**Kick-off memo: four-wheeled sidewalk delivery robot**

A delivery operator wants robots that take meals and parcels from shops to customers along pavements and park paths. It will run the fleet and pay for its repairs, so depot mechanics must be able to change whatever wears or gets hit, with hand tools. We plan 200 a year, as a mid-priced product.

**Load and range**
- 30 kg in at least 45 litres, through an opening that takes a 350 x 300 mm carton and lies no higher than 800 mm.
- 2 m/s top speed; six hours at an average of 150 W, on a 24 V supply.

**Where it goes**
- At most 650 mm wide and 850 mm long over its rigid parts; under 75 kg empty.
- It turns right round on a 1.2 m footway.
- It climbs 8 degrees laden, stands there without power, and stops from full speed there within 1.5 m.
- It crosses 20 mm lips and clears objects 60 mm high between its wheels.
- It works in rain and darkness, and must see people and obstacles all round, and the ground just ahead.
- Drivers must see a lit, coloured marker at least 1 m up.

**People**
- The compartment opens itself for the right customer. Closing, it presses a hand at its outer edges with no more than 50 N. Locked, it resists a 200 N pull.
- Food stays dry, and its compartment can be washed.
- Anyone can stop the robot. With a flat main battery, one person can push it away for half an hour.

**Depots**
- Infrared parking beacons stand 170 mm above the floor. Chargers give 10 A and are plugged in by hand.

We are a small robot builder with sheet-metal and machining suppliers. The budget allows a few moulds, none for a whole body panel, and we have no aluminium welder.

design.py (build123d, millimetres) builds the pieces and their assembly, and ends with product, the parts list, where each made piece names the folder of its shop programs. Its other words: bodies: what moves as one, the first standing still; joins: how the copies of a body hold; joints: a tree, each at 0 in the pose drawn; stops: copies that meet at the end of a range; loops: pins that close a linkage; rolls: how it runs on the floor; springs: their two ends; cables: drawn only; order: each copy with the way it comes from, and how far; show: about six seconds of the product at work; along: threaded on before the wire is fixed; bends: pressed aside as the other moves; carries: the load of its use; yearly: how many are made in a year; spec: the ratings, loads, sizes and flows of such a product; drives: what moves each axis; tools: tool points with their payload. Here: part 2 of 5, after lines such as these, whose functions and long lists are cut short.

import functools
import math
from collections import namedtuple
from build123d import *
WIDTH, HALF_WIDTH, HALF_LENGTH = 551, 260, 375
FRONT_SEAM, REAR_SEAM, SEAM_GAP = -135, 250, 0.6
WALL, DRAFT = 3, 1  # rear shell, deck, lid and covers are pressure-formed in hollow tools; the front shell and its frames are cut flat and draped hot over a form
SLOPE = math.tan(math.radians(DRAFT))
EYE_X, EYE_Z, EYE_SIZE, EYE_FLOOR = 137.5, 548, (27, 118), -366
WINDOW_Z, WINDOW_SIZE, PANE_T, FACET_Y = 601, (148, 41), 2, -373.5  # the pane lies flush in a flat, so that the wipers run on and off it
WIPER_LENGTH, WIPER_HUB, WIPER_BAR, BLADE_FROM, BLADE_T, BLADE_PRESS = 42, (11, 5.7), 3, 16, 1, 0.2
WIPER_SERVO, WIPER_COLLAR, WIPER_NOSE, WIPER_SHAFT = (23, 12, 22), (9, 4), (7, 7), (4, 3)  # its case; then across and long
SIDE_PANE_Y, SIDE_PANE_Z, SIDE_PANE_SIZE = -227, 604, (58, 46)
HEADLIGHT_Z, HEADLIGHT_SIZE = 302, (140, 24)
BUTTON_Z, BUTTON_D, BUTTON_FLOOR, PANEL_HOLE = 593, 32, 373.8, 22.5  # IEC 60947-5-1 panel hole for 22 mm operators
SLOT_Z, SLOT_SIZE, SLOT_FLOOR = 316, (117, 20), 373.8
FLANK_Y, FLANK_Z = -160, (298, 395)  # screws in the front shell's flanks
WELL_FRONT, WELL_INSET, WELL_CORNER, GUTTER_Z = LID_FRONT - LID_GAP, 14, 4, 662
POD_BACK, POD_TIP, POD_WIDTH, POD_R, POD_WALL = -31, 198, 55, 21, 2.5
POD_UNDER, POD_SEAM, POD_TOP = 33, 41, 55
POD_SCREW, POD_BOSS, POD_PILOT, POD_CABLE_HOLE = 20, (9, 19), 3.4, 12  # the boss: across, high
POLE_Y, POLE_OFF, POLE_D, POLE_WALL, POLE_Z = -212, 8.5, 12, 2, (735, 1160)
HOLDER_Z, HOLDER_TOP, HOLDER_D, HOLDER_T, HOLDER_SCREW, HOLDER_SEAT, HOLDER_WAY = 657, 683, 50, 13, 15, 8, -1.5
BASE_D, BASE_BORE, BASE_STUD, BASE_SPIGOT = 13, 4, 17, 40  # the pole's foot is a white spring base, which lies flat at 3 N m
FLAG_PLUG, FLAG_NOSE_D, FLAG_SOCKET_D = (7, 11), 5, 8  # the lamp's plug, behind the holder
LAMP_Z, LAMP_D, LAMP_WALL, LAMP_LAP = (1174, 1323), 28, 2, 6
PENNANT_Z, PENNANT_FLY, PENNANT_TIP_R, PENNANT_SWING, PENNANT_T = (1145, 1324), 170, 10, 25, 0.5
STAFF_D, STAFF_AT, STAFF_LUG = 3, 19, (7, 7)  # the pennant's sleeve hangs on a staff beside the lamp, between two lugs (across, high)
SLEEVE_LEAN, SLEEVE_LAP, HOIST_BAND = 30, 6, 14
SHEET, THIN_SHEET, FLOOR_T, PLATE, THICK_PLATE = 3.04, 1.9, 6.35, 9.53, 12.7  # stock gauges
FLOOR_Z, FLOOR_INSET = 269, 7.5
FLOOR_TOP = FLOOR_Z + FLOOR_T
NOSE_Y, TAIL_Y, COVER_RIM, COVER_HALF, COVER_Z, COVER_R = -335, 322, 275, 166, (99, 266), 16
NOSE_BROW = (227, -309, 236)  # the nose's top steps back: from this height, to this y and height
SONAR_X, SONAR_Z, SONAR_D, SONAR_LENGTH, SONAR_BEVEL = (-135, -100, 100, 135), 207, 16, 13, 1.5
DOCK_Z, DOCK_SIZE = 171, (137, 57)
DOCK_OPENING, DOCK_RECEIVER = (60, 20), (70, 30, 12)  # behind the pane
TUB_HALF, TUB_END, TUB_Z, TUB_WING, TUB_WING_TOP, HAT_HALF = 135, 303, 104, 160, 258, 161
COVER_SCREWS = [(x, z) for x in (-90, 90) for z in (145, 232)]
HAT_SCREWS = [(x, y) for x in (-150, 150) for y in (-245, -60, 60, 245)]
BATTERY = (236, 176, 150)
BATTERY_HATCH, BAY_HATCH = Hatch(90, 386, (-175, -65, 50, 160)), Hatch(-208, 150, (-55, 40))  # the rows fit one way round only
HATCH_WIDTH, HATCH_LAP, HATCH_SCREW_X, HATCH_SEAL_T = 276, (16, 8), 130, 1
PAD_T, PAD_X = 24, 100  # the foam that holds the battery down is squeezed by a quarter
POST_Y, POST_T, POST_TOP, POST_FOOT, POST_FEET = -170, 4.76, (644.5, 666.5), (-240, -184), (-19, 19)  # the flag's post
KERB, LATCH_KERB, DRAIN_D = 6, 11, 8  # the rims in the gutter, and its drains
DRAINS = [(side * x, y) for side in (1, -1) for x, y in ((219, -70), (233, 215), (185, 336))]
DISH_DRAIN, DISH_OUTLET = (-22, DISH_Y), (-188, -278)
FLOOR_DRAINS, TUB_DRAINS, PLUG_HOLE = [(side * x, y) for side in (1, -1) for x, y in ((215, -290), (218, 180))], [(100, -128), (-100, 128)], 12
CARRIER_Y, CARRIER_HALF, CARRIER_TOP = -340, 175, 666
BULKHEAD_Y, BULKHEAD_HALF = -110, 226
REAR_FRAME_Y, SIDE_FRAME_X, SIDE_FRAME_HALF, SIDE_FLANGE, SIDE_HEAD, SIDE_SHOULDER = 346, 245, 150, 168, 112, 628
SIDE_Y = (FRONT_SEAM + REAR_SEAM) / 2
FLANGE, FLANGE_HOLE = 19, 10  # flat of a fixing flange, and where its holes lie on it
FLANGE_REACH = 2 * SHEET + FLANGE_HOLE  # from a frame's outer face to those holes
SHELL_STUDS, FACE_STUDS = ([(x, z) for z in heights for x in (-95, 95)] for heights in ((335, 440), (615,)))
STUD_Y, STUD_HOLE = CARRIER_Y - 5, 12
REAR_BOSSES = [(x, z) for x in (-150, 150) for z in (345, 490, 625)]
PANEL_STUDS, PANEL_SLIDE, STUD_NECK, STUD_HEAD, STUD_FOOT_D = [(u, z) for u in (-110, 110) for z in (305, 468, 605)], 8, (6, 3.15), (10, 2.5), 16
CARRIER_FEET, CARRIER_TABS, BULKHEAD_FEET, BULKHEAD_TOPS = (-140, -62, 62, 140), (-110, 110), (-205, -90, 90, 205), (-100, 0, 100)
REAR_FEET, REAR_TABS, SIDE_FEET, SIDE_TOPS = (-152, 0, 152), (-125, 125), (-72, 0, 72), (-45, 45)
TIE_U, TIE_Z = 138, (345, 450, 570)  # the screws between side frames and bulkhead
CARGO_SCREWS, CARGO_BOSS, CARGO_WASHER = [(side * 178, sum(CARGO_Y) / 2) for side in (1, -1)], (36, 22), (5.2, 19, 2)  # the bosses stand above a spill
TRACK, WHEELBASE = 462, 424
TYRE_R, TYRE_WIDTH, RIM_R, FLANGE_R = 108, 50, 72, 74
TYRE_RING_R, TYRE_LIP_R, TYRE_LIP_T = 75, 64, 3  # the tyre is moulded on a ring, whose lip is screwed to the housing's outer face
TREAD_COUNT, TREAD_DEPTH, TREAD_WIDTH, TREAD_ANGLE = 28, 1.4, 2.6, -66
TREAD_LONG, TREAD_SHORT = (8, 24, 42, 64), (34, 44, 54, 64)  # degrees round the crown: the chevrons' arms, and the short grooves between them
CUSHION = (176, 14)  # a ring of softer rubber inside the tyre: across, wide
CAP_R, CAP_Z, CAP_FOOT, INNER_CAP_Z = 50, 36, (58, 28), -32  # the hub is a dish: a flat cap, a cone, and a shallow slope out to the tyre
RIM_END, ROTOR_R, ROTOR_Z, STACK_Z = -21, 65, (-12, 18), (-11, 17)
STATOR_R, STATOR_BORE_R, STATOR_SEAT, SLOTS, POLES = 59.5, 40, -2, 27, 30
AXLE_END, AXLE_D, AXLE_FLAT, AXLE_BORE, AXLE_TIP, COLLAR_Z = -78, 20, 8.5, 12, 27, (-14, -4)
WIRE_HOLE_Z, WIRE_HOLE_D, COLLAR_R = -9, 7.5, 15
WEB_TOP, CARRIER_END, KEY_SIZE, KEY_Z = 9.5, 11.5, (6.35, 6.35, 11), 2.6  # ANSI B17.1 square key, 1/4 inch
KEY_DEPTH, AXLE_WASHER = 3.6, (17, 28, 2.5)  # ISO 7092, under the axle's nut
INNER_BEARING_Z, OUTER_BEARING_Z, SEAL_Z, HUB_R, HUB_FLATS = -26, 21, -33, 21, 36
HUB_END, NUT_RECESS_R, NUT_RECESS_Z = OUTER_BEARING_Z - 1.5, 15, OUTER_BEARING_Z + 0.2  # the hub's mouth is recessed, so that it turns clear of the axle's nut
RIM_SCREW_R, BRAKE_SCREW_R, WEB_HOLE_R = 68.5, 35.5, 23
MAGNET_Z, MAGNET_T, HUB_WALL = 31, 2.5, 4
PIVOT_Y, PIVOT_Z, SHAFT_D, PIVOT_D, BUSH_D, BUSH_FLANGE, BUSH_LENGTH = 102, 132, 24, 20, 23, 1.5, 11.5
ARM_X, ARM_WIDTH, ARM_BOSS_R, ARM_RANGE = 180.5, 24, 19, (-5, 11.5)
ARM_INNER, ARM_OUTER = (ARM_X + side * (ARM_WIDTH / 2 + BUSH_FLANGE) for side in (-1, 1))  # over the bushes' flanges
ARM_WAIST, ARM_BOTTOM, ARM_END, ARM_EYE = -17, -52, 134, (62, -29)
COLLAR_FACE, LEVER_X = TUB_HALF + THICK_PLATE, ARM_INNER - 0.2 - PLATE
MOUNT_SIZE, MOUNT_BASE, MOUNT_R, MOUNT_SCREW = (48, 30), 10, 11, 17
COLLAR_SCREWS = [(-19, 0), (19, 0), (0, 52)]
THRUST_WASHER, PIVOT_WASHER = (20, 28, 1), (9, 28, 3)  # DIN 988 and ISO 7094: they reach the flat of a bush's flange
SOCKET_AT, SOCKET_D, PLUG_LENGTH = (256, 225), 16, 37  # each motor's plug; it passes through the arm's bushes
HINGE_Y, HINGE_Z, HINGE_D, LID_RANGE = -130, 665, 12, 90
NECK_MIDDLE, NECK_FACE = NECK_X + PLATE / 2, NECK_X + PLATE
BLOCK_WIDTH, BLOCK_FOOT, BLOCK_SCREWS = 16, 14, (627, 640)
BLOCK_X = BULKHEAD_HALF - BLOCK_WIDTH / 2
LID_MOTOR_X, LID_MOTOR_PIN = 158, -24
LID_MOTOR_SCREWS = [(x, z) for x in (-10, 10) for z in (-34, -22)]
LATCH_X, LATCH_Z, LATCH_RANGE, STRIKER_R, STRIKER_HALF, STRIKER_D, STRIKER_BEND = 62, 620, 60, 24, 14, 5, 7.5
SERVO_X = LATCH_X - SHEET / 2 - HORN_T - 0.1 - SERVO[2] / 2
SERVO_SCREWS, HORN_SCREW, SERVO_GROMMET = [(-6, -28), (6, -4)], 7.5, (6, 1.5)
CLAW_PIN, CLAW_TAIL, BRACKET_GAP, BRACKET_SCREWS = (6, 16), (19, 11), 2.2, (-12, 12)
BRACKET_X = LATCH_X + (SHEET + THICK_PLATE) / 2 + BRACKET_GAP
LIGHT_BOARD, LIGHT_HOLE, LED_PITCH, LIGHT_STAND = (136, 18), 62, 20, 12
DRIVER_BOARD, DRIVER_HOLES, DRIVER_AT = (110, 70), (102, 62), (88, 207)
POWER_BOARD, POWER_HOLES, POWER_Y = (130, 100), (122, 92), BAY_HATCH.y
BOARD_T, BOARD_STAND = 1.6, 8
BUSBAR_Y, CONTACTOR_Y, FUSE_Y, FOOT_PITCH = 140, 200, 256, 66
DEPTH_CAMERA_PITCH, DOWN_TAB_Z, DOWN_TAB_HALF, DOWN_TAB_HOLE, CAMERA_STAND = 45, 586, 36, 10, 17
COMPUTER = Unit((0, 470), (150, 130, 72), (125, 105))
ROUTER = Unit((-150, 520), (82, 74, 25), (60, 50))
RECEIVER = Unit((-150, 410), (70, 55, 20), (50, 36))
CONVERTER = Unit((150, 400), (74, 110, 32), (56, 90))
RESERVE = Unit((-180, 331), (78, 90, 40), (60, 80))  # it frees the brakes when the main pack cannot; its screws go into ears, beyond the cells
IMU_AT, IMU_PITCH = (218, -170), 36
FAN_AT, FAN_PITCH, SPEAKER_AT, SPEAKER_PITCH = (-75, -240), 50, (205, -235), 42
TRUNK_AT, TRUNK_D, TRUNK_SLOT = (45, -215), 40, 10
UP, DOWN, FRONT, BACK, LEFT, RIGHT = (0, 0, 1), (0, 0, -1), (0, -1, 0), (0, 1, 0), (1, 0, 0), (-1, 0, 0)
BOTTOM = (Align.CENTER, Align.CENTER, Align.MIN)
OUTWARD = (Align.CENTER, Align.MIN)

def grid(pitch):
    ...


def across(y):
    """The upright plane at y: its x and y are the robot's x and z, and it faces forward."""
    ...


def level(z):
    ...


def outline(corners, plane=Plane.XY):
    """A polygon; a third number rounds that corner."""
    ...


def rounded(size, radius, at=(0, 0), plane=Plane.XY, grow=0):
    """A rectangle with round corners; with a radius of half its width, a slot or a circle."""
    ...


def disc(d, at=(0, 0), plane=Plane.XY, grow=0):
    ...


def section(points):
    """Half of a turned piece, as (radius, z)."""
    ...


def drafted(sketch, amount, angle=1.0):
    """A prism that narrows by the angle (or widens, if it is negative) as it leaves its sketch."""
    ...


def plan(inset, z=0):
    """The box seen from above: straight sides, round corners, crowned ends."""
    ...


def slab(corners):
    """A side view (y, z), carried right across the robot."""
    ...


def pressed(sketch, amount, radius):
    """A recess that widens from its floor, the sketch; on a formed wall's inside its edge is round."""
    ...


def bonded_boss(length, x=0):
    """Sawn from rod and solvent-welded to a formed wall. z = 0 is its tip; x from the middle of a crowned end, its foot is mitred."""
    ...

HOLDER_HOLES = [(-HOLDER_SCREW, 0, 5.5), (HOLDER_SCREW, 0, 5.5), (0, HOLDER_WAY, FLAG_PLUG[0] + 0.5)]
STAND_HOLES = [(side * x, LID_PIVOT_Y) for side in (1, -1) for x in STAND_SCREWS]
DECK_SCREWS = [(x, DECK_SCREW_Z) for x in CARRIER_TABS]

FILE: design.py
def pod_plan(tip, inset):
    return rounded((tip - POD_BACK, POD_WIDTH), POD_R, ((tip + POD_BACK) / 2, 0), level(POD_SEAM), -inset)


def pod_lower(inset):
    """Post, gusset and the underside of the feeler."""
    under = POD_UNDER + inset
    with BuildPart() as body:
        add(drafted(pod_plan(POD_TIP, inset), inset - POD_SEAM))
        gusset = [(-60, under - 22), (12, under - 22), (46, under), (220, under), (220, 60), (-60, 60)]
        extrude(outline(gusset, Plane.XZ), amount=40, both=True, mode=Mode.INTERSECT)
        add(drafted(pod_plan(-POD_BACK, inset), inset - POD_SEAM))
        if inset:
            fillet(body.edges().group_by(Axis.Z)[0], inset / 2)
    return body.part


def make_pod_base(drilled=True):
    with BuildPart() as base:
        add(pod_lower(0))
        add(pod_lower(POD_WALL), mode=Mode.SUBTRACT)
        with Locations((-POD_SCREW, 0, 1), (POD_SCREW, 0, 1)):
            Cone(POD_BOSS[0] / 2 + 0.3, POD_BOSS[0] / 2, POD_BOSS[1] - 1, align=BOTTOM)
        with Locations((-POD_SCREW, 0), (POD_SCREW, 0)):
            Cone(POD_PILOT / 2, POD_PILOT / 2 - 0.18, POD_BOSS[1] - 2, align=BOTTOM, mode=Mode.SUBTRACT)
        if drilled:
            Cylinder(POD_CABLE_HOLE / 2, POD_WALL, align=BOTTOM, mode=Mode.SUBTRACT)
    return base.part


def make_pod_plate():
    """Under the deck, it spreads a push on the pod's tip"""
    with BuildPart() as plate:
        extrude(rounded((140, 50), 20, (POD_BACK + 70, 0)), amount=SHEET)
        Hole(POD_CABLE_HOLE / 2 + 4, SHEET)
        with Locations((-POD_SCREW, 0), (POD_SCREW, 0)):
            Hole(2.25, SHEET)
    return plate.part


def pod_upper(inset):
    with BuildPart() as body:
        add(drafted(pod_plan(POD_TIP, inset), POD_TOP - POD_SEAM - inset, 2))
        fillet(body.edges().group_by(Axis.Z)[-1], 8 - inset)
    return body.part


def make_pod_cap():
    with BuildPart() as cap:
        add(pod_upper(0))
        add(pod_upper(POD_WALL), mode=Mode.SUBTRACT)
    return cap.part


# ================================================================ chassis covers
def cover_body(front, inset):
    """The nose or the rear cover: a cup that slips over the end of the chassis tub."""
    (way, end), thinned = (-1, NOSE_Y) if front else (1, TAIL_Y), min(inset, COVER_END)
    size = (2 * COVER_HALF, COVER_Z[1] - COVER_Z[0])
    with BuildPart() as body:
        add(drafted(rounded(size, COVER_R, (0, sum(COVER_Z) / 2), across(way * COVER_RIM), -inset), -way * (abs(end) - COVER_RIM - thinned), DRAFT))
        fillet(body.edges().group_by(Axis.Y)[0 if front else -1], 11 - inset)
        if front:
            low, back, high = NOSE_BROW
            slope = (high - low) / (back - NOSE_Y)
            sink = inset * (math.hypot(1, slope) - slope)
            add(slab([(NOSE_Y - 5 + inset, low - 5 * slope - sink), (back + inset, high - sink, 2 + inset), (back + inset, FLOOR_Z), (NOSE_Y - 5 + inset, FLOOR_Z)]), mode=Mode.SUBTRACT)
            add(pressed(rounded(DOCK_SIZE, 3, (0, DOCK_Z), across(NOSE_Y + DOCK_DEPTH + thinned), thinned), 10, thinned), mode=Mode.SUBTRACT)
    return body.part


DOCK_DEPTH, COVER_END = 2.8, 2.7  # the wall is thinner at the bottom of the draw
NOSE_BOSSES, NOSE_BOSS, COVER_BOSS = [(x, min(z, 185)) for x, z in COVER_SCREWS], -NOSE_Y - COVER_END - TUB_END, TAIL_Y - COVER_END - TUB_END


def dock_opening():
    return rounded(DOCK_OPENING, 4, (0, DOCK_Z))


def make_nose():
    with BuildPart() as nose:
        add(cover_body(True, 0))
        add(cover_body(True, WALL), mode=Mode.SUBTRACT)
        with Locations([upright((x, NOSE_Y, SONAR_Z), FRONT) for x in SONAR_X]):
            CounterSinkHole(SONAR_D / 2 + 0.05, SONAR_D / 2 + SONAR_BEVEL, WALL, 90)
        extrude(across(NOSE_Y) * dock_opening(), amount=DOCK_DEPTH + WALL, dir=BACK, mode=Mode.SUBTRACT)
    return nose.part


COVER_SEAM_X, COVER_SEAM = 111, (1.2, COVER_Z[1] - COVER_Z[0] - 20, 0.5)


def make_rear_cover():
    with BuildPart() as cover:
        add(cover_body(False, 0))
        add(cover_body(False, WALL), mode=Mode.SUBTRACT)
        for side in (1, -1):
            extrude(rounded(COVER_SEAM[:2], COVER_SEAM[0] / 2, (side * COVER_SEAM_X, sum(COVER_Z) / 2), across(TAIL_Y)), amount=COVER_SEAM[2], mode=Mode.SUBTRACT)
    return cover.part


def make_nose_boss():
    return bonded_boss(NOSE_BOSS)


def make_cover_boss():
    return bonded_boss(COVER_BOSS)


COVER_TAPE = (2 * (COVER_HALF - COVER_R), 12, 4.5)  # between each cover's top and the floor, squeezed by a third
COVER_SEAL_T, COVER_SEAL_OVER = 12, (2.5, 7)  # cut oversize toward the cover and the tub: it is squeezed by a quarter


def make_cover_seal():
    """Foam that closes the gap between the chassis tub and the rim of a cover; y is the height"""
    with BuildPart() as seal:
        with BuildSketch():
            add(rounded((2 * (COVER_HALF + COVER_SEAL_OVER[0] - 1), COVER_Z[1] - COVER_Z[0]), COVER_R, (0, sum(COVER_Z) / 2), grow=1 - WALL))
            with Locations((0, TUB_Z)):
                RectangleRounded(2 * (TUB_HALF - COVER_SEAL_OVER[1]), 200, 2 * SHEET, align=OUTWARD, mode=Mode.SUBTRACT)
        extrude(amount=COVER_SEAL_T)
    return seal.part


# ================================================================ panes, cut from acrylic sheet
def pane(size, radius, thickness):
    with BuildPart() as sheet:
        extrude(rounded(size, radius), amount=thickness)
    return sheet.part


def make_eye():
    return pane((EYE_SIZE[0] - 0.5, EYE_SIZE[1] - 0.5), (EYE_SIZE[0] - 0.5) / 2, 3)


def make_front_window():
    return pane((WINDOW_SIZE[0] - 1, WINDOW_SIZE[1] - 1), 3, PANE_T)


def make_down_window():
    return pane((112, 26), 3, 2)


def make_side_window():
    return pane(SIDE_PANE_SIZE, 4, PANE_T)


def make_rear_window():
    return pane((SLOT_SIZE[0] - 1, SLOT_SIZE[1] - 1), (SLOT_SIZE[1] - 1) / 2, 2)


def make_dock_window():
    return pane((DOCK_SIZE[0] - 1.5, DOCK_SIZE[1] - 1.5), 3, 2)


# ================================================================ wipers; z = 0 is a servo's seat behind the face
WIPER_FLAT, ARM_Z, SHAFT_END = WIPER_SHAFT[0] / 2 - 0.5, WIPER_NOSE[1] + 0.5, WIPER_NOSE[1] + WIPER_SHAFT[1]
WIPER_SCREW_Z, BLADE_Z = SHAFT_END + 1.2, (WALL + PANE_T - BLADE_PRESS, ARM_Z + WIPER_BAR)
SERVO_ENDS = (WIPER_SERVO[1] / 2 - WIPER_SERVO[0], WIPER_SERVO[1] / 2)


def make_wiper_servo():
    with BuildPart() as servo:
        extrude(rounded(WIPER_SERVO[:2], 1.5, (sum(SERVO_ENDS) / 2, 0), level(-WIPER_COLLAR[1])), amount=-WIPER_SERVO[2])
        add([ring(0, WIPER_COLLAR[0], -WIPER_COLLAR[1], 0), ring(WIPER_SHAFT[0] + 0.06, WIPER_NOSE[0], 0, WIPER_NOSE[1])])
    return servo.part


def make_wiper_spindle():
    with BuildPart() as spindle:
        add(ring(0, WIPER_SHAFT[0], 0, SHAFT_END))
        extrude(level(WIPER_NOSE[1]) * box_outline(WIPER_FLAT, -3, 3, 3), amount=WIPER_SHAFT[1], dir=UP, mode=Mode.SUBTRACT)
        extrude(disc(2, plane=level(SHAFT_END)), amount=-5, mode=Mode.SUBTRACT)
    return spindle.part


def make_wiper_arm():
    """Printed nylon; it sits on the spindle's flat, and the blade is bonded into its slot."""
    with BuildPart() as arm:
        add(ring(0, WIPER_HUB[0], ARM_Z, ARM_Z + WIPER_HUB[1], 0.6))
        extrude(rounded((WIPER_LENGTH, WIPER_BAR), WIPER_BAR / 2, (WIPER_LENGTH / 2, 0), level(BLADE_Z[1] - WIPER_BAR / 2)), amount=WIPER_BAR)
        extrude(level(ARM_Z) * (disc(WIPER_SHAFT[0] + 0.2) - box_outline(WIPER_FLAT + 0.1, -3, 3, 3)), amount=SHAFT_END - ARM_Z, dir=UP, mode=Mode.SUBTRACT)
        add([ring(0, 2.4, SHAFT_END, WIPER_SCREW_Z), ring(0, 4.4, WIPER_SCREW_Z, ARM_Z + WIPER_HUB[1])], mode=Mode.SUBTRACT)
        extrude(level(BLADE_Z[1]) * box_outline(BLADE_FROM - 0.1, -BLADE_T / 2 - 0.04, WIPER_LENGTH - 1.4, BLADE_T / 2 + 0.04), amount=WIPER_BAR, dir=DOWN, mode=Mode.SUBTRACT)
    return arm.part


def make_wiper_blade():
    """x runs out from the spindle, y off the pane; its lip is drawn a little into the pane that it presses on."""
    with BuildPart() as blade:
        extrude(box_outline(BLADE_FROM, BLADE_Z[0], WIPER_LENGTH - 1.5, BLADE_Z[1]), amount=BLADE_T, dir=UP)
    return blade.part


# ================================================================ flag
def make_pole_holder():
    """Its back lies on the shell at z = 0, y is up. Printed nylon; the lamp's plug is bonded in under the spring base."""
    foot = HOLDER_TOP - BASE_STUD - HOLDER_Z
    with BuildPart() as holder:
        Cylinder(HOLDER_D / 2, HOLDER_T, align=BOTTOM)
        fillet(holder.edges().sort_by(Axis.Z)[-1], 5)
        extrude(rounded((2 * POLE_OFF + 2, 2 * POLE_OFF + 1), POLE_OFF - 1, (0, POLE_OFF + 1), across(HOLDER_TOP - HOLDER_Z)), amount=HOLDER_D - 3)
        extrude(disc(POLE_D + 0.3, (0, POLE_OFF), across(foot)), amount=-HOLDER_D, mode=Mode.SUBTRACT)
        extrude(disc(BASE_BORE, (0, POLE_OFF), across(foot)), amount=foot - HOLDER_WAY, mode=Mode.SUBTRACT)
        extrude(disc(FLAG_PLUG[0] + 0.2, (0, HOLDER_WAY)), amount=FLAG_PLUG[1], mode=Mode.SUBTRACT)
        with Locations([(u, v, HOLDER_T) for u, v, d in HOLDER_HOLES[:2]]):
            CounterBoreHole(2.75, 4.6, HOLDER_T - HOLDER_SEAT)
    return holder.part


def make_spring_base():
    """It bends away from a snag and springs back."""
    top, spigot = POLE_Z[0] - HOLDER_TOP, POLE_D / 2 - POLE_WALL - 0.05
    return turned([(BASE_BORE / 2, -BASE_STUD), (POLE_D / 2 - 0.5, -BASE_STUD), (POLE_D / 2, 0.5 - BASE_STUD), (POLE_D / 2, 0), (BASE_D / 2, 0), (BASE_D / 2, top), (spigot, top),
                   (spigot, top + BASE_SPIGOT - 0.5), (spigot - 0.5, top + BASE_SPIGOT), (BASE_BORE / 2, top + BASE_SPIGOT)])


def make_pole():
    """A glass-fibre whip."""
    with BuildPart() as pole:
        extrude(disc(POLE_D) - disc(POLE_D - 2 * POLE_WALL), amount=POLE_Z[1] - POLE_Z[0])
    return pole.part


LAMP_BORE_R, LAMP_END_R, LAMP_BOARD_Y = LAMP_D / 2 + 0.15, LAMP_D / 2 + 1.6, -4.5
STAFF_Z = (PENNANT_Z[0] - STAFF_LUG[1] + 1, PENNANT_Z[1] + STAFF_LUG[1] + 1)


def staff_lug(root, z):
    """It stands out from this radius, and is open at the top for the staff."""
    wide, high = STAFF_LUG
    with BuildPart() as lug:
        extrude(outline([(root, -wide / 2), (STAFF_AT, -wide / 2), (STAFF_AT, wide / 2), (root, wide / 2)]) + disc(wide, (STAFF_AT, 0)), amount=high, dir=UP)
    return Pos(0, 0, z) * lug.part


def staff_hole(z):
    return Pos(STAFF_AT, 0) * ring(0, STAFF_D + 0.2, STAFF_Z[0] - z, STAFF_Z[1] - z)


def make_lamp_socket():
    """z = 0 is the lamp tube's lower end."""
    pole_top = POLE_Z[1] - LAMP_Z[0]
    with BuildPart() as socket:
        revolve(section([(POLE_D / 2 + 0.15, -37), (8, -37), (11, -30, 6), (11, -8), (LAMP_END_R, -5), (LAMP_END_R, LAMP_LAP), (LAMP_BORE_R, LAMP_LAP), (LAMP_BORE_R, 0),
                         (11, 0), (11, 8), (2.5, 8), (2.5, pole_top), (POLE_D / 2 + 0.15, pole_top)]), Axis.Z)
        add(staff_lug(POLE_D / 2 + 0.8, PENNANT_Z[0] - 1 - STAFF_LUG[1] - LAMP_Z[0]))
        add(staff_hole(LAMP_Z[0]), mode=Mode.SUBTRACT)
        with Locations((0, LAMP_BOARD_Y - BOARD_T / 2, 4)):
            Box(LAMP_D - 2 * LAMP_WALL, BOARD_T + 0.2, 5, align=BOTTOM, mode=Mode.SUBTRACT)
    return socket.part


def make_lamp_tube():
    with BuildPart() as tube:
        extrude(disc(LAMP_D) - disc(LAMP_D - 2 * LAMP_WALL), amount=LAMP_Z[1] - LAMP_Z[0])
    return tube.part


def make_lamp_cap():
    """z = 0 is the lamp tube's upper end."""
    top = STAFF_Z[1] - LAMP_Z[1]
    with BuildPart() as cap:
        revolve(section([(LAMP_BORE_R, -LAMP_LAP), (LAMP_END_R, -LAMP_LAP), (LAMP_END_R, top, 3), (0, top), (0, 6), (11, 6), (11, 0), (LAMP_BORE_R, 0)]), Axis.Z)
        add(staff_lug(LAMP_END_R - 4, top - STAFF_LUG[1]))
        add(staff_hole(LAMP_Z[1]), mode=Mode.SUBTRACT)
    return cap.part


def make_pennant_staff():
    return ring(0, STAFF_D, 0, STAFF_Z[1] - STAFF_Z[0])


SLEEVE_R = STAFF_D / 2 + 0.05


def pennant_blank():
    """Coated cloth. x runs out from the staff, y is up; the hoist is turned round the staff and stitched down."""
    hoist, lean, tuck_r = PENNANT_Z[1] - PENNANT_Z[0], math.radians(SLEEVE_LEAN), 4 * PENNANT_T
    run = (SLEEVE_R * (1 + math.cos(lean)) - (tuck_r + PENNANT_T) * (1 - math.cos(lean)) - 0.05) / math.sin(lean)
    cloth = outline([(0, -hoist / 2), (HOIST_BAND, -hoist / 2), (PENNANT_FLY + PENNANT_TIP_R, 0, PENNANT_TIP_R), (HOIST_BAND, hoist / 2), (0, hoist / 2)])
    lap = Flange((0, run), 90, hoist, -SLEEVE_LEAN, leaf(hoist, SLEEVE_LAP, radius=0), radius=tuck_r)
    return Blank(cloth, [Flange((0, 0), 180, hoist, 180 + SLEEVE_LEAN, leaf(hoist, run, radius=0), [lap], SLEEVE_R)], PENNANT_T)


def make_pennant():
    return folded(pennant_blank())


# ================================================================ sheet metal
# A flange leaves its parent at "at", toward the angle "out", and folds up (+) or down (-). Its sketch starts where the bend ends.
Flange = namedtuple("Flange", "at out width angle sketch flanges radius", defaults=[(), None])
Blank = namedtuple("Blank", "sketch flanges thickness")


def bend_start(flange):
    return Pos(*flange.at) * Rot(0, 0, flange.out - 90)


def bend_axis_z(flange, thickness):
    """The inside radius is one thickness, unless the flange is rolled to a radius of its own."""
    radius = flange.radius or thickness
    return radius + thickness if flange.angle > 0 else -radius


def flange_place(flange, thickness):
    z = bend_axis_z(flange, thickness)
    return bend_start(flange) * Pos(0, 0, z) * Rot(flange.angle, 0, 0) * Pos(0, 0, -z)


def folded(blank):
    t = blank.thickness
    with BuildPart() as part:
        extrude(blank.sketch, amount=t, dir=(0, 0, 1))
        for flange in blank.flanges:
            edge = outline([(-flange.width / 2, 0), (flange.width / 2, 0), (flange.width / 2, t), (-flange.width / 2, t)], Plane.XZ).face()
            hinge = Axis((0, 0, bend_axis_z(flange, t)), (math.copysign(1, flange.angle), 0, 0))
            add([bend_start(flange) * Solid.revolve(edge, abs(flange.angle), hinge), flange_place(flange, t) * folded(Blank(flange.sketch, flange.flanges, t))])
    return part.part


def leaf(width, length, holes=(), radius=4):
    """A flange's sketch: round outer corners, holes as (x, y, diameter)."""
    with BuildSketch() as shape:
        add(outline([(-width / 2, 0), (width / 2, 0), (width / 2, length, radius), (-width / 2, length, radius)]) if radius else outline([(-width / 2, 0), (width / 2, 0), (width / 2, length), (-width / 2, length)]))
        for x, y, d in holes:
            add(disc(d, (x, y)), mode=Mode.SUBTRACT)
    return shape.sketch


def fixing(at, out, width, angle, holes, d):
    return Flange(at, out, width, angle, leaf(width, FLANGE, [(u, FLANGE_HOLE, d) for u in holes]))


def pierced(shape, *groups):
    """The sketch less its holes; a group is (diameter, places) or a sketch."""
    with BuildSketch() as sheet:
        add(shape)
        for group in groups:
            if isinstance(group, tuple):
                with Locations(list(group[1])):
                    Circle(group[0] / 2, mode=Mode.SUBTRACT)
            else:
                add(group, mode=Mode.SUBTRACT)
    return sheet.sketch


def box_outline(x0, y0, x1, y1):
    return outline([(x0, y0), (x1, y0), (x1, y1), (x0, y1)])


def shifted(points, by):
    return [(x + by[0], y + by[1]) for x, y in points]


BEND = 2 * SHEET  # what a square bend takes of each leg
STANDOFF_HOLE, CLINCH_HOLE = 4.2, {4: 5.4, 5: 6.4}
DRIVER_PLACES = [(sx * DRIVER_AT[0], sy * DRIVER_AT[1]) for sy in (-1, 1) for sx in (1, -1)]
DRIVER_POSTS = [p for at in DRIVER_PLACES for p in shifted(grid(DRIVER_HOLES[::-1]), at)]
POWER_POSTS = shifted(grid(POWER_HOLES[::-1]), (0, POWER_Y))
SWITCH_FEET = [(side * FOOT_PITCH / 2, y) for y in (BUSBAR_Y, CONTACTOR_Y, FUSE_Y) for side in (1, -1)]

def chassis_blank():
    """A tray with hat flanges, in the robot's x and y"""
    half, end, start = TUB_HALF - BEND, TUB_END - BEND, TUB_Z + BEND
    high, low, reach = FLOOR_Z - BEND - start, TUB_WING_TOP - start, COVER_RIM - 0.3
    length = end - 4
    bottom = pierced(outline([(-half, -length), (-half + 4, -length), (-half + 4, -end), (half - 4, -end), (half - 4, -length), (half, -length),
                              (half, length), (half - 4, length), (half - 4, end), (-half + 4, end), (-half + 4, length), (-half, length)]),
                     (STANDOFF_HOLE, DRIVER_POSTS + POWER_POSTS), (CLINCH_HOLE[4], SWITCH_FEET), (PLUG_HOLE, TUB_DRAINS))
    flanges = []
    for side in (1, -1):  # the sketch's x runs forward on the left wall, and back on the right
        def on_wall(points):
            return [(-side * y, z - start) for y, z in points]
        wall = outline([(-length, 0), (length, 0), (length, low - 6), (reach, low - 6), (reach, high), (-reach, high), (-reach, low - 6), (-length, low - 6)])
        holes = [(SHAFT_D + 1, on_wall([(-PIVOT_Y, PIVOT_Z), (PIVOT_Y, PIVOT_Z)])), (SOCKET_D + 0.2, on_wall([(way * SOCKET_AT[0], SOCKET_AT[1]) for way in (1, -1)])),
                 (5.5, on_wall([p for y in (-PIVOT_Y, PIVOT_Y) for p in shifted(COLLAR_SCREWS, (y, PIVOT_Z))]))]
        hat = leaf(2 * reach, HAT_HALF - TUB_HALF - SHEET, [(y, abs(x) - TUB_HALF - SHEET, CLINCH_HOLE[5]) for x, y in HAT_SCREWS if x > 0])
        flanges.append(Flange((side * half, 0), 90 - 90 * side, 2 * length, 90, pierced(wall, *holes), [Flange((0, high), 90, 2 * reach, -90, hat)]))
    for way, screws in ((-1, NOSE_BOSSES), (1, COVER_SCREWS)):
        wing = outline([(4 - half, 0), (half - 4, 0), (half - 4, 8), (TUB_WING, 8, 6), (TUB_WING, low, 10), (-TUB_WING, low, 10), (-TUB_WING, 8, 6), (4 - half, 8)])
        cable_ways = [rounded((34, 14), 7, (x, z - start)) for x, z in ((-110, SONAR_Z), (110, SONAR_Z), (0, DOCK_Z))] if way < 0 else []
        flanges.append(Flange((0, way * end), 90 * way, 2 * half - 8, 90, pierced(wing, (4, [(x, z - start) for x, z in screws]), *cable_ways)))
    return Blank(bottom, flanges, SHEET)


def make_chassis_tub():
    return folded(chassis_blank())


def tray_blank():
    x, y = (v / 2 + 0.5 - THIN_SHEET for v in BATTERY[:2])
    bottom = outline([(-x, 4 - y), (4 - x, 4 - y), (4 - x, -y), (x - 4, -y), (x - 4, 4 - y), (x, 4 - y), (x, y - 4), (x - 4, y - 4), (x - 4, y), (4 - x, y), (4 - x, y - 4), (-x, y - 4)])
    sides = [((x, 0), 0, y), ((-x, 0), 180, y), ((0, y), 90, x), ((0, -y), 270, x)]
    return Blank(bottom, [Flange(at, out, 2 * half - 8, 90, leaf(2 * half - 8, 12)) for at, out, half in sides], THIN_SHEET)


def make_battery_tray():
    return folded(tray_blank())


EYE_POSTS = [(side * EYE_X, EYE_Z + way * LIGHT_HOLE) for side in (1, -1) for way in (1, -1)]
LIGHT_POSTS = EYE_POSTS + [(side * LIGHT_HOLE, HEADLIGHT_Z) for side in (1, -1)]
CAMERA_SCREWS = [(side * DEPTH_CAMERA_PITCH / 2, WINDOW_Z) for side in (1, -1)]
REAR_CAMERA_SCREWS = [(side * DEPTH_CAMERA_PITCH / 2, SLOT_Z) for side in (1, -1)]
CABLE_HOLE, CARRIER_WAYS, REAR_WAY = 20, [(-112, EYE_Z), (112, EYE_Z), (0, HEADLIGHT_Z + 23), (74, WINDOW_Z)], (62, SLOT_Z)  # their grommets pass a USB-C plug
DOWN_TAB = Flange((0, DOWN_TAB_Z), 270, 2 * DOWN_TAB_HALF, -45, leaf(2 * DOWN_TAB_HALF, 2 * DOWN_TAB_HOLE, [(x, DOWN_TAB_HOLE, 3.4) for x, z in CAMERA_SCREWS]))


def upright_web(half, foot, top, tabs, tab_width, side_z):
    """An upright frame's web, in the robot's x and z: a foot, side flanges between side_z, and tabs at the top."""
    start, x = FLOOR_TOP + BEND, half - BEND
    right = [(foot / 2, start), (foot / 2, start + 5), (x, start + 5), (x, top - BEND - 5)]
    crest = [p for u in sorted(tabs, reverse=True) for p in ((u + tab_width / 2, top - BEND - 5), (u + tab_width / 2, top - BEND), (u - tab_width / 2, top - BEND), (u - tab_width / 2, top - BEND - 5))]
    return outline(right + crest + [(-u, z) for u, z in reversed(right)]), [(side * x, sum(side_z) / 2) for side in (1, -1)]


def stiffeners(places, height, length, angle):
    return [Flange(at, 0 if at[0] > 0 else 180, height, angle, leaf(height, length)) for at in places]


def carrier_blank():
    """Stands behind the face and carries the cameras, the lights, the front shell and the deck's front"""
    foot, side_z = 2 * CARRIER_HALF - 30, (FLOOR_TOP + BEND + 5, CARRIER_TOP - 5)
    web, sides = upright_web(CARRIER_HALF, foot, CARRIER_TOP + BEND, CARRIER_TABS, 36, side_z)
    tab = DOWN_TAB_HALF
    window = outline([(-56, 508, 6), (84, 508, 6), (84, 576, 6), (56, 576, 4), (56, DOWN_TAB_Z + 2), (tab, DOWN_TAB_Z + 2), (tab, DOWN_TAB_Z), (-tab, DOWN_TAB_Z), (-tab, DOWN_TAB_Z + 2), (-56, DOWN_TAB_Z + 2)])
    web = pierced(web, window, rounded((160, 130), 20, (0, 412)), (STUD_HOLE, SHELL_STUDS + FACE_STUDS), (3.4, CAMERA_SCREWS), (STANDOFF_HOLE, LIGHT_POSTS), (CABLE_HOLE, CARRIER_WAYS),
                  (CLINCH_HOLE[4], DECK_SCREWS))
    return Blank(web, [fixing((0, FLOOR_TOP + BEND), 270, foot, -90, CARRIER_FEET, 5.5), DOWN_TAB, *stiffeners(sides, side_z[1] - side_z[0], 45, -90)], SHEET)


def make_camera_carrier():
    return folded(carrier_blank())


UNITS = (COMPUTER, ROUTER, RECEIVER, CONVERTER, RESERVE)
UNIT_SCREWS = [p for unit in UNITS for p in shifted(grid(unit.pitch), unit.at)] + shifted(LID_MOTOR_SCREWS, (LID_MOTOR_X, HINGE_Z))
BLOCK_HOLES = [(side * BLOCK_X, z) for side in (1, -1) for z in BLOCK_SCREWS]
FLANK_TAB_X, FLANK_TAB = HALF_WIDTH - WALL - 2.5, 20  # it passes inside the seam's strip; its clinch nut stands out to the shell


def bulkhead_blank():
    """Parts the electronics bay from the cargo, and carries the lid's hinge; it is screwed to the floor, both side frames and the deck"""
    start, foot, brow, relief = FLOOR_TOP + BEND, 2 * BULKHEAD_HALF - 22, GUTTER_Z - WALL - BEND, 4
    x, tab_x, shoulder = SIDE_FRAME_X - SHEET - BEND, FLANK_TAB_X - BEND, 592
    tabs = [(z - FLANK_TAB / 2, z + FLANK_TAB / 2) for z in FLANK_Z]
    ties = [(tabs[0][1] + relief, tabs[1][0] - relief), (tabs[1][1] + relief, shoulder)]
    right = [(foot / 2, start), (foot / 2, tabs[0][0])]
    for edge, (low, high) in ((tab_x, tabs[0]), (x, ties[0]), (tab_x, tabs[1]), (x, ties[1])):
        right += [(x - relief, low), (edge, low), (edge, high), (x - relief, high)]
    right += [(BULKHEAD_HALF, shoulder), (BULKHEAD_HALF, brow)]
    web = pierced(outline(right + [(-p[0], *p[1:]) for p in reversed(right)]), (4.5, UNIT_SCREWS), (CLINCH_HOLE[5], BLOCK_HOLES), rounded((150, 60), 20, (0, 345)), rounded((150, 50), 20, (0, 590)))
    nuts = [(u, FLANGE_HOLE) for u in BULKHEAD_TOPS] + [(u, y - BULKHEAD_Y - BEND) for u, y in STAND_HOLES]
    head = leaf(2 * NECK_FACE - 1, FLANGE + 1, [(*place, CLINCH_HOLE[4]) for place in nuts], 2)  # its ends stop the cranks
    flanges = [fixing((0, start), 270, foot, 90, BULKHEAD_FEET, 5.5), Flange((0, brow), 90, 2 * BULKHEAD_HALF, -90, head)]
    back, forward = SIDE_Y - TIE_U - BULKHEAD_Y - BEND, BULKHEAD_Y - SHEET - FLANK_Y
    for side in (1, -1):
        for low, high in ties:
            holes = [(side * ((low + high) / 2 - z), back, CLINCH_HOLE[5]) for z in TIE_Z if low < z < high]
            flanges.append(Flange((side * x, (low + high) / 2), 90 - 90 * side, high - low, -90, leaf(high - low, back + 10, holes)))
        flanges += [Flange((side * tab_x, z), 90 - 90 * side, FLANK_TAB, 90, leaf(FLANK_TAB, forward + 8, [(0, forward, CLINCH_HOLE[4])])) for z in FLANK_Z]
    return Blank(web, flanges, SHEET)


def make_bulkhead():
    return folded(bulkhead_blank())


BRACKET_HOLES, SERVO_HOLES = [(BRACKET_X, LATCH_Z + v) for v in BRACKET_SCREWS], shifted(SERVO_SCREWS, (SERVO_X, LATCH_Z))


def rear_frame_blank():
    """Carries the rear shell, the latch and the rear camera"""
    top, foot = GUTTER_Z - WALL, 2 * CARRIER_HALF - 30
    side_z = (FLOOR_TOP + BEND + 5, top - BEND - 5)
    web, sides = upright_web(CARRIER_HALF, foot, top, REAR_TABS, 36, side_z)
    web = pierced(web, (4, REAR_BOSSES), (3.4, REAR_CAMERA_SCREWS), (SERVO_GROMMET[0], SERVO_HOLES), (4.5, BRACKET_HOLES), rounded((8, 90), 3, (LATCH_X, LATCH_Z + 25)),
                  (36, [(0, BUTTON_Z)]), rounded((200, 200), 20, (0, 450)), (CABLE_HOLE, [REAR_WAY]))
    flanges = [fixing((0, FLOOR_TOP + BEND), 270, foot, 90, REAR_FEET, 5.5), *[fixing((x, top - BEND), 90, 36, 90, [0], CLINCH_HOLE[4]) for x in REAR_TABS]]
    return Blank(web, flanges + stiffeners(sides, side_z[1] - side_z[0], 24, 90), SHEET)


def make_rear_frame():
    return folded(rear_frame_blank())


def keyhole(u, z):
    """Open at both ends, so that one frame serves either side."""
    return rounded((2 * PANEL_SLIDE, STUD_NECK[0] + 0.2), 1, (u, z)) + [disc(STUD_HEAD[0] + 0.6, (u + end * PANEL_SLIDE, z)) for end in (1, -1)]


def side_frame_blank():
    """Its flanges fold inward; the lid's link swings over its shoulder, and a driver reaches the lid's screws past its head"""
    start, top, width, half = FLOOR_TOP + BEND, GUTTER_Z - WALL - BEND, SIDE_FLANGE, SIDE_FRAME_HALF
    right = [(width / 2, start), (width / 2, start + 5), (half, start + 5), (half, SIDE_SHOULDER - 22), (half - 22, SIDE_SHOULDER), (SIDE_HEAD / 2, SIDE_SHOULDER, 4), (SIDE_HEAD / 2, top)]
    web = pierced(outline(right + [(-p[0], *p[1:]) for p in reversed(right)]), *[keyhole(*place) for place in PANEL_STUDS], (5.5, [(end * TIE_U, z) for end in (1, -1) for z in TIE_Z]),
                  *[rounded((180, 130), 25, (0, z)) for z in (385, 550)])
    head = leaf(SIDE_HEAD, FLANGE, [(u, FLANGE_HOLE, CLINCH_HOLE[4]) for u in SIDE_TOPS] + [(0, FLANGE_HOLE, 10)])  # a driver reaches the middle foot through it
    return Blank(web, [fixing((0, start), 270, width, 90, SIDE_FEET, 5.5), Flange((0, top), 90, SIDE_HEAD, 90, head)], SHEET)


def make_side_frame():
    return folded(side_frame_blank())


POST_BEND_Y = POST_Y - 2 * POST_T
POST_EDGE = 2 * POST_T + WALL - HALF_WIDTH + (FRONT_SEAM - POST_BEND_Y) * SLOPE
POST_SCREWS = [(sum(POST_FOOT) / 2 + u, POST_BEND_Y - FLANGE_HOLE) for u in POST_FEET]
POST_HEAD_HOLES = [(HOLDER_Z + v - sum(POST_TOP) / 2, POST_BEND_Y - POLE_Y + u - 2 * POST_T * SLOPE, size) for (u, v, d), size in zip(HOLDER_HOLES, (5, 5, FLAG_SOCKET_D))]  # all tapped


def post_blank(drilled=True):
    """Takes the flag's leverage off the shell and down to the floor"""
    (low, high), (outer, inner), start = POST_TOP, POST_FOOT, FLOOR_TOP + 2 * POST_T
    web = outline([(outer, start), (inner, start), (inner, start + 20), (outer + 30, high, 4), (POST_EDGE, high), (POST_EDGE, low), (outer, low)])
    foot = leaf(inner - outer, FLANGE + 3, [(u, FLANGE_HOLE, 5.5) for u in POST_FEET] * drilled)
    return Blank(web, [Flange((sum(POST_FOOT) / 2, start), 270, inner - outer, 90, foot), Flange((POST_EDGE, (low + high) / 2), 180, high - low, 90 + DRAFT, leaf(high - low, 58, POST_HEAD_HOLES * drilled))], POST_T)


def make_flag_post():
    return folded(post_blank())


def hatch_screws(hatch):
    return [(side * HATCH_SCREW_X, hatch.y + v) for side in (1, -1) for v in hatch.rows]


HATCH_SCREWS = hatch_screws(BATTERY_HATCH) + hatch_screws(BAY_HATCH)
DAMPER_Y = PIVOT_Y + ARM_EYE[0]
MOUNT_SCREWS = [(sx * ARM_X, sy * DAMPER_Y + u) for sy in (-1, 1) for sx in (1, -1) for u in (-MOUNT_SCREW, MOUNT_SCREW)]
FRAME_SCREWS = ([(x, CARRIER_Y + FLANGE_REACH) for x in CARRIER_FEET] + [(x, BULKHEAD_Y + SHEET - FLANGE_REACH) for x in BULKHEAD_FEET] + [(x, REAR_FRAME_Y - FLANGE_REACH) for x in REAR_FEET]
                + [(side * (SIDE_FRAME_X - FLANGE_REACH), SIDE_Y + u) for side in (1, -1) for u in SIDE_FEET])
FAN_SCREWS, SPEAKER_SCREWS = shifted(grid((FAN_PITCH,) * 2), FAN_AT), shifted(grid((SPEAKER_PITCH,) * 2), SPEAKER_AT)
IMU_SCREWS = shifted([(-IMU_PITCH / 2, 0), (IMU_PITCH / 2, 0)], IMU_AT)
FLOOR_TAPS = {5: FRAME_SCREWS + POST_SCREWS + CARGO_SCREWS, 4: HATCH_SCREWS + SPEAKER_SCREWS + IMU_SCREWS}
COUNTERSINK = {4: 9, 5: 11.2}  # ISO 10642


def hatch_opening(hatch):
    return rounded((HATCH_WIDTH - 2 * HATCH_LAP[0], hatch.length - 2 * HATCH_LAP[1]), 4, (0, hatch.y))


def floor_blank():
    grille = [rounded((30, 5), 2.5, (SPEAKER_AT[0], SPEAKER_AT[1] + v)) for v in (-10, 0, 10)]
    return pierced(plan(FLOOR_INSET), hatch_opening(BATTERY_HATCH), hatch_opening(BAY_HATCH), *grille, (DRAIN_D, DRAINS + [DISH_OUTLET]), (PLUG_HOLE, FLOOR_DRAINS))


def make_floor():
    with BuildPart() as floor:
        extrude(floor_blank(), amount=FLOOR_T)
        for d, places in FLOOR_TAPS.items():
            with Locations(places):
                Hole(d / 2, FLOOR_T)
        with Locations([(x, y, FLOOR_T) for x, y in HAT_SCREWS + MOUNT_SCREWS]):
            CounterSinkHole(2.75, COUNTERSINK[5] / 2, counter_sink_angle=90)
    return floor.part


SEAL_TAPE = (6, 4.5)


def make_floor_seal():
    """Foam tape round the floor's edge, against spray; the shells squeeze it by a quarter"""
    with BuildPart() as seal:
        extrude(plan(FLOOR_INSET - SEAL_TAPE[0]) - plan(FLOOR_INSET), amount=SEAL_TAPE[1], dir=UP)
    return seal.part


def hatch_plate(hatch):
    return rounded((HATCH_WIDTH, hatch.length), 8, (0, hatch.y))


def hatch_gasket(hatch):
    with BuildPart() as gasket:
        extrude(pierced(hatch_plate(hatch), hatch_opening(hatch), (5, hatch_screws(hatch))), amount=HATCH_SEAL_T)
    return gasket.part


def make_battery_hatch_gasket():
    return hatch_gasket(BATTERY_HATCH)


def make_bay_hatch_gasket():
    return hatch_gasket(BAY_HATCH)


def bay_hatch_blank():
    air_return = [rounded((70, 8), 4, (FAN_AT[0], FAN_AT[1] + v)) for v in (48, 62, 76)]  # the fan stirs the inside air past the tub's walls
    way_out = rounded((HATCH_WIDTH / 2, TRUNK_SLOT), 1, (TRUNK_AT[0] + HATCH_WIDTH / 4, TRUNK_AT[1]))  # with the split grommet out, the hatch slips off its leads
    return pierced(hatch_plate(BAY_HATCH), (54, [FAN_AT]), (CLINCH_HOLE[4], FAN_SCREWS), (TRUNK_D, [TRUNK_AT]), way_out, *air_return)


def hatch_cover(blank, hatch):
    with BuildPart() as cover:
        extrude(blank, amount=SHEET)
        with Locations([(x, y, SHEET) for x, y in hatch_screws(hatch)]):
            CounterSinkHole(2.25, COUNTERSINK[4] / 2, counter_sink_angle=90)
    return cover.part


def make_battery_hatch():
    """Under the cargo tub; it opens on the battery, the fuses, the contactor and the rear drivers"""
    return hatch_cover(hatch_plate(BATTERY_HATCH), BATTERY_HATCH)


def make_bay_hatch():
    """It opens on the power board and the front drivers"""
    return hatch_cover(bay_hatch_blank(), BAY_HATCH)


BATTERY_Z = TUB_Z + SHEET + THIN_SHEET


def make_battery_pad():
    return pane((30, 80), 6, PAD_T)


# ================================================================ wheel with its hub motor
AXLE_SHOULDER, LEVER_Z, CIRCLIP = ARM_OUTER + THRUST_WASHER[2] - TRACK / 2, LEVER_X - TRACK / 2, (19, 1.2, 1.3)  # DIN 471: groove, thickness, groove's width
# The axle's radii are before plating. Plated, its seats are ISO 286 g6: the wheel turns, so the inner rings slide and the outer rings are tight
TIP_SEAT_R, CARRIER_SEAT_R, INNER_SEAT_R = (d / 2 - 0.015 for d in (12, AXLE_D, 25))
AXLE_JOURNAL_R = AXLE_D / 2 - 0.025  # f7 when plated, for its ISO 3547 bushes
AXLE_OUTLINE = [(5.5, AXLE_TIP), (TIP_SEAT_R, AXLE_TIP - 0.8), (TIP_SEAT_R, OUTER_BEARING_Z), (7.2, OUTER_BEARING_Z), (8, OUTER_BEARING_Z - 0.8), (8, WEB_TOP + 2), (6.8, WEB_TOP + 2), (6.8, WEB_TOP - 0.65),
                (9.4, WEB_TOP - 0.65), (CARRIER_SEAT_R, WEB_TOP - 1.25), (CARRIER_SEAT_R, COLLAR_Z[1]), (COLLAR_R, COLLAR_Z[1]), (COLLAR_R, COLLAR_Z[0]), (INNER_SEAT_R, COLLAR_Z[0]),
                (INNER_SEAT_R, AXLE_SHOULDER + 2), (11.9, AXLE_SHOULDER), (AXLE_JOURNAL_R, AXLE_SHOULDER), (AXLE_JOURNAL_R, AXLE_END + 0.6), (9.4, AXLE_END)]
FLAT_END = LEVER_Z + PLATE + 0.2
AXLE_TIP_BORE = 6


def make_axle():
    bore = [(AXLE_BORE / 2, AXLE_END), (AXLE_BORE / 2, COLLAR_Z[1] - 1), (AXLE_TIP_BORE / 2, COLLAR_Z[1] + 0.1), (AXLE_TIP_BORE / 2, AXLE_TIP)]
    with BuildPart() as axle:
        revolve(section(AXLE_OUTLINE + bore), Axis.Z)
        add(ring(CIRCLIP[0], AXLE_D + 2, LEVER_Z - CIRCLIP[2], LEVER_Z), mode=Mode.SUBTRACT)
        extrude(box_outline(AXLE_FLAT, -12, 12, 12).moved(Pos(0, 0, AXLE_END)), amount=FLAT_END - AXLE_END, mode=Mode.SUBTRACT)
        extrude(rounded((KEY_SIZE[0], KEY_SIZE[2]), KEY_SIZE[0] / 2, (0, KEY_Z), Plane.YZ.offset(AXLE_D / 2 - KEY_DEPTH)), amount=6, mode=Mode.SUBTRACT)
        extrude(disc(WIRE_HOLE_D, (0, WIRE_HOLE_Z), Plane.YZ), amount=COLLAR_R + 1, both=True, mode=Mode.SUBTRACT)
    return axle.part


def make_circlip():
    """It opens toward the axle's flat."""
    with BuildPart() as clip:
        add(ring(CIRCLIP[0], 24.4, 0, CIRCLIP[1]))
        extrude(box_outline(0, -1.5, 14, 1.5), amount=CIRCLIP[1], mode=Mode.SUBTRACT)
    return clip.part


CARRIER_OUTLINE = [(STATOR_BORE_R - 0.53, CARRIER_END), (STATOR_BORE_R - 0.03, CARRIER_END - 0.5), (STATOR_BORE_R - 0.03, STATOR_SEAT), (STATOR_BORE_R + 1.5, STATOR_SEAT), (STATOR_BORE_R + 1.5, COLLAR_Z[1])]
CARRIER_BORE = [(AXLE_D / 2, COLLAR_Z[1]), (AXLE_D / 2, WEB_TOP), (31, WEB_TOP), (31, CARRIER_END)]
KEYWAY_TO = AXLE_D / 2 - KEY_DEPTH + KEY_SIZE[1] + 0.3


def make_stator_carrier():
    with BuildPart() as carrier:
        revolve(section(CARRIER_OUTLINE + CARRIER_BORE), Axis.Z)
        extrude(box_outline(0, -KEY_SIZE[0] / 2, KEYWAY_TO, KEY_SIZE[0] / 2), amount=20, both=True, mode=Mode.SUBTRACT)
        with Locations((0, 0, WEB_TOP)):
            with PolarLocations(WEB_HOLE_R, 6, 30):
                Hole(5, 20)
        with Locations((0, 0, CARRIER_END)):
            with PolarLocations(BRAKE_SCREW_R, 3):
                Hole(1.5, 14)
    return carrier.part


HOUSING_OUTSIDE = [(0, CAP_Z), (CAP_R, CAP_Z, 5), (*CAP_FOOT, 12), (TYRE_LIP_R, CAP_FOOT[1] - 1), (TYRE_LIP_R, TYRE_WIDTH / 2)]
HOUSING_RIM = [(RIM_R - 0.5, TYRE_WIDTH / 2), (RIM_R, TYRE_WIDTH / 2 - 0.5), (RIM_R, RIM_END + 1), (RIM_R - 0.4, RIM_END)]
HOUSING_SEAT = [(ROTOR_R + 0.5, RIM_END), (ROTOR_R, RIM_END + 1.6), (ROTOR_R, ROTOR_Z[1]), (61.5, ROTOR_Z[1])]
HOUSING_CAST = [(61.3, 22.5, 3), (56.5, 23.3, 4), (CAP_R - 2, CAP_Z - HUB_WALL, 3), (HUB_R + 0.4, CAP_Z - HUB_WALL, 3), (HUB_R, OUTER_BEARING_Z + 2),
                (HUB_FLATS / 2 - 0.8, HUB_END)]  # the hub's cone leads into the brake's disc
HOUSING_RECESS = [(NUT_RECESS_R, HUB_END), (NUT_RECESS_R, NUT_RECESS_Z)]
HOUSING_BORE = [(12.3, NUT_RECESS_Z), (11.99, NUT_RECESS_Z + 0.3), (11.99, AXLE_TIP + 0.15), (10, AXLE_TIP + 0.15), (10, MAGNET_Z),
                (3.05, MAGNET_Z), (3.05, MAGNET_Z + MAGNET_T), (0, MAGNET_Z + MAGNET_T)]  # ISO 286 24 N7 for the 6901, which goes in with the housing at 80 C
RIM_TAP, HEXAGON_END = (10, 13), 28  # depth of thread and of drill


def hexagon(across_flats):
    with BuildSketch() as shape:
        RegularPolygon(across_flats / 2, 6, major_radius=False)
    return shape.sketch


def make_wheel_housing():
    with BuildPart() as housing:
        revolve(section(HOUSING_OUTSIDE + HOUSING_RIM + HOUSING_SEAT + HOUSING_CAST + HOUSING_RECESS + HOUSING_BORE), Axis.Z)
        extrude((disc(2 * HUB_R + 6) - hexagon(HUB_FLATS)).moved(Pos(0, 0, HEXAGON_END)), amount=-20, mode=Mode.SUBTRACT)  # it drives the brake's disc
        for z in (RIM_END, TYRE_WIDTH / 2 - RIM_TAP[1]):  # for the cover's screws and the tyre's
            with Locations((0, 0, z)):
                with PolarLocations(RIM_SCREW_R, 6):
                    Cylinder(1.5, RIM_TAP[1], align=BOTTOM, mode=Mode.SUBTRACT)
    return housing.part


COVER_BACK, SPIGOT_END, RING_GROOVE = -TYRE_WIDTH / 2, COLLAR_Z[0], (63.45, -18.8, 2.65)
COVER_OUTSIDE = [(13.5, -35), (23.5, -35), (26.5, INNER_CAP_Z), (CAP_R, INNER_CAP_Z, 5), (CAP_FOOT[0], COVER_BACK, 12), (FLANGE_R, COVER_BACK, 1)]
COVER_SPIGOT = [(FLANGE_R, RIM_END), (ROTOR_R - 0.02, RIM_END), (ROTOR_R - 0.02, RING_GROOVE[1]), RING_GROOVE[:2], (RING_GROOVE[0], sum(RING_GROOVE[1:])), (ROTOR_R - 0.02, sum(RING_GROOVE[1:])),
                (ROTOR_R - 0.02, SPIGOT_END - 0.5), (ROTOR_R - 0.5, SPIGOT_END), (59.5, SPIGOT_END)]
COVER_CAST = [(59.2, -19.7, 3), (54.5, -21, 4), (48, INNER_CAP_Z + 4.5, 3), (29, INNER_CAP_Z + 4.5, 3), (28.5, SPIGOT_END)]
COVER_BORE = [(24, SPIGOT_END), (23.49, SPIGOT_END - 0.5), (23.49, INNER_BEARING_Z), (19, INNER_BEARING_Z), (18.5, INNER_BEARING_Z - 0.5), (18.5, SEAL_Z - 0.3), (13.5, SEAL_Z - 0.3)]  # ISO 286 47 N7 for the 6005


def make_wheel_cover():
    with BuildPart() as cover:
        revolve(section(COVER_OUTSIDE + COVER_SPIGOT + COVER_CAST + COVER_BORE), Axis.Z)
        with Locations((0, 0, RIM_END)):
            with PolarLocations(RIM_SCREW_R, 6):
                Hole(1.7, 5)
    return cover.part


def tread_groove(side, angles):
    """A groove that sweeps from the crown down one shoulder, through these angles."""
    half, lean = TYRE_WIDTH / 2, math.tan(math.radians(TREAD_ANGLE))
    points, normals = [], []
    for a in map(math.radians, angles):
        turn = math.degrees(half * a * lean * (1 - a / 3) / TYRE_R)
        normals.append(Vector(math.cos(a), 0, side * math.sin(a)).rotate(Axis.Z, turn))
        points.append(Vector(TYRE_R - half, 0, 0).rotate(Axis.Z, turn) + normals[-1] * half)
    profiles = []
    for k, (point, normal) in enumerate(zip(points, normals)):
        ahead = points[min(k + 1, 3)] - points[max(k - 1, 0)]
        plane = Plane(point, x_dir=normal.cross(ahead), z_dir=ahead - normal * ahead.dot(normal))
        up = math.copysign(1, plane.y_dir.dot(normal))
        profiles.append(outline([(-TREAD_WIDTH / 8, -up * TREAD_DEPTH), (TREAD_WIDTH / 8, -up * TREAD_DEPTH), (TREAD_WIDTH * 0.77, up), (-TREAD_WIDTH * 0.77, up)], plane).face())
    return Solid.make_loft([p.outer_wire() for p in profiles])


def make_tyre_ring():
    """It slides off outward with its tyre, while the wheel stays on the robot."""
    bore, face = RIM_R + 0.05, TYRE_WIDTH / 2
    with BuildPart() as band:
        revolve(section([(bore, RIM_END + 0.1), (TYRE_RING_R, RIM_END + 0.1), (TYRE_RING_R, face + TYRE_LIP_T), (TYRE_LIP_R + 0.2, face + TYRE_LIP_T), (TYRE_LIP_R + 0.2, face), (bore, face)]), Axis.Z)
        with Locations((0, 0, face + TYRE_LIP_T)):
            with PolarLocations(RIM_SCREW_R, 6):
                Hole(1.7, 5)
    return band.part


def make_tyre_cushion():
    return ring(2 * TYRE_RING_R + 0.1, CUSHION[0], -CUSHION[1] / 2, CUSHION[1] / 2)


def make_tyre():
    """Solid, and alike on both sides: for the right-hand wheels its ring lies the other way up in the mould, so that all chevrons run the same way."""
    half, pitch = TYRE_WIDTH / 2, 360 / TREAD_COUNT
    bead = [(TYRE_R - half, half), (TYRE_RING_R + 0.05, half)]
    with BuildPart() as tyre:
        with BuildSketch(Plane.XZ):
            with BuildLine():
                Polyline(bead + [(r, -z) for r, z in reversed(bead)])
                ThreePointArc(bead[0], (TYRE_R, 0), (TYRE_R - half, -half))
            make_face()
        revolve(axis=Axis.Z)
        add(ring(0, CUSHION[0], -CUSHION[1] / 2, CUSHION[1] / 2), mode=Mode.SUBTRACT)
        for angles, lead in ((TREAD_LONG, 0), (TREAD_SHORT, 0.5)):
            grooves = {side: tread_groove(side, angles) for side in (1, -1)}
            add([Rot(0, 0, (k + lead + (side > 0) / 2) * pitch + 2) * grooves[side] for k in range(TREAD_COUNT) for side in (1, -1)], mode=Mode.SUBTRACT)
    return tyre.part


def ring(inside, outside, z0, z1, edge=0):
    with BuildPart() as body:
        with Locations((0, 0, z0)):
            Cylinder(outside / 2, z1 - z0, align=BOTTOM)
            if edge:
                chamfer(body.edges().filter_by(GeomType.CIRCLE), edge)
            if inside:
                Cylinder(inside / 2, z1 - z0, align=BOTTOM, mode=Mode.SUBTRACT)
    return body.part

def make_stator():
    """Laminations with 27 teeth, their coils, and the arc of the Hall sensors' board."""
    with BuildPart() as stator:
        add(ring(2 * STATOR_BORE_R, 2 * STATOR_R, *STACK_Z))
        add(ring(0, 2 * STATOR_BORE_R + 3.4, STACK_Z[0], STATOR_SEAT), mode=Mode.SUBTRACT)
        with PolarLocations(STATOR_R, SLOTS, 180 / SLOTS):
            Box(5, 2.4, 60, mode=Mode.SUBTRACT)
        with Locations((0, 0, sum(STACK_Z) / 2)):
            with PolarLocations(50.5, SLOTS):
                Box(11, 9, STACK_Z[1] - STACK_Z[0] + 9)
        add(ring(88, 104, STACK_Z[0] - 6.1, STACK_Z[0] - 4.5) & Pos(-70, 0) * Solid.make_box(80, 80, 60, Plane((-40, -40, -30))))
    return stator.part


def make_rotor():
    """A steel ring with 30 magnets."""
    with BuildPart() as rotor:
        add(ring(2 * STATOR_R + 1.2, 2 * ROTOR_R - 0.06, *ROTOR_Z))
        with PolarLocations(STATOR_R + 1, POLES):
            Box(4, 1.6, 60, mode=Mode.SUBTRACT)
    return rotor.part


BRAKE_DISC = (30, 22, 27)  # radius, from, to
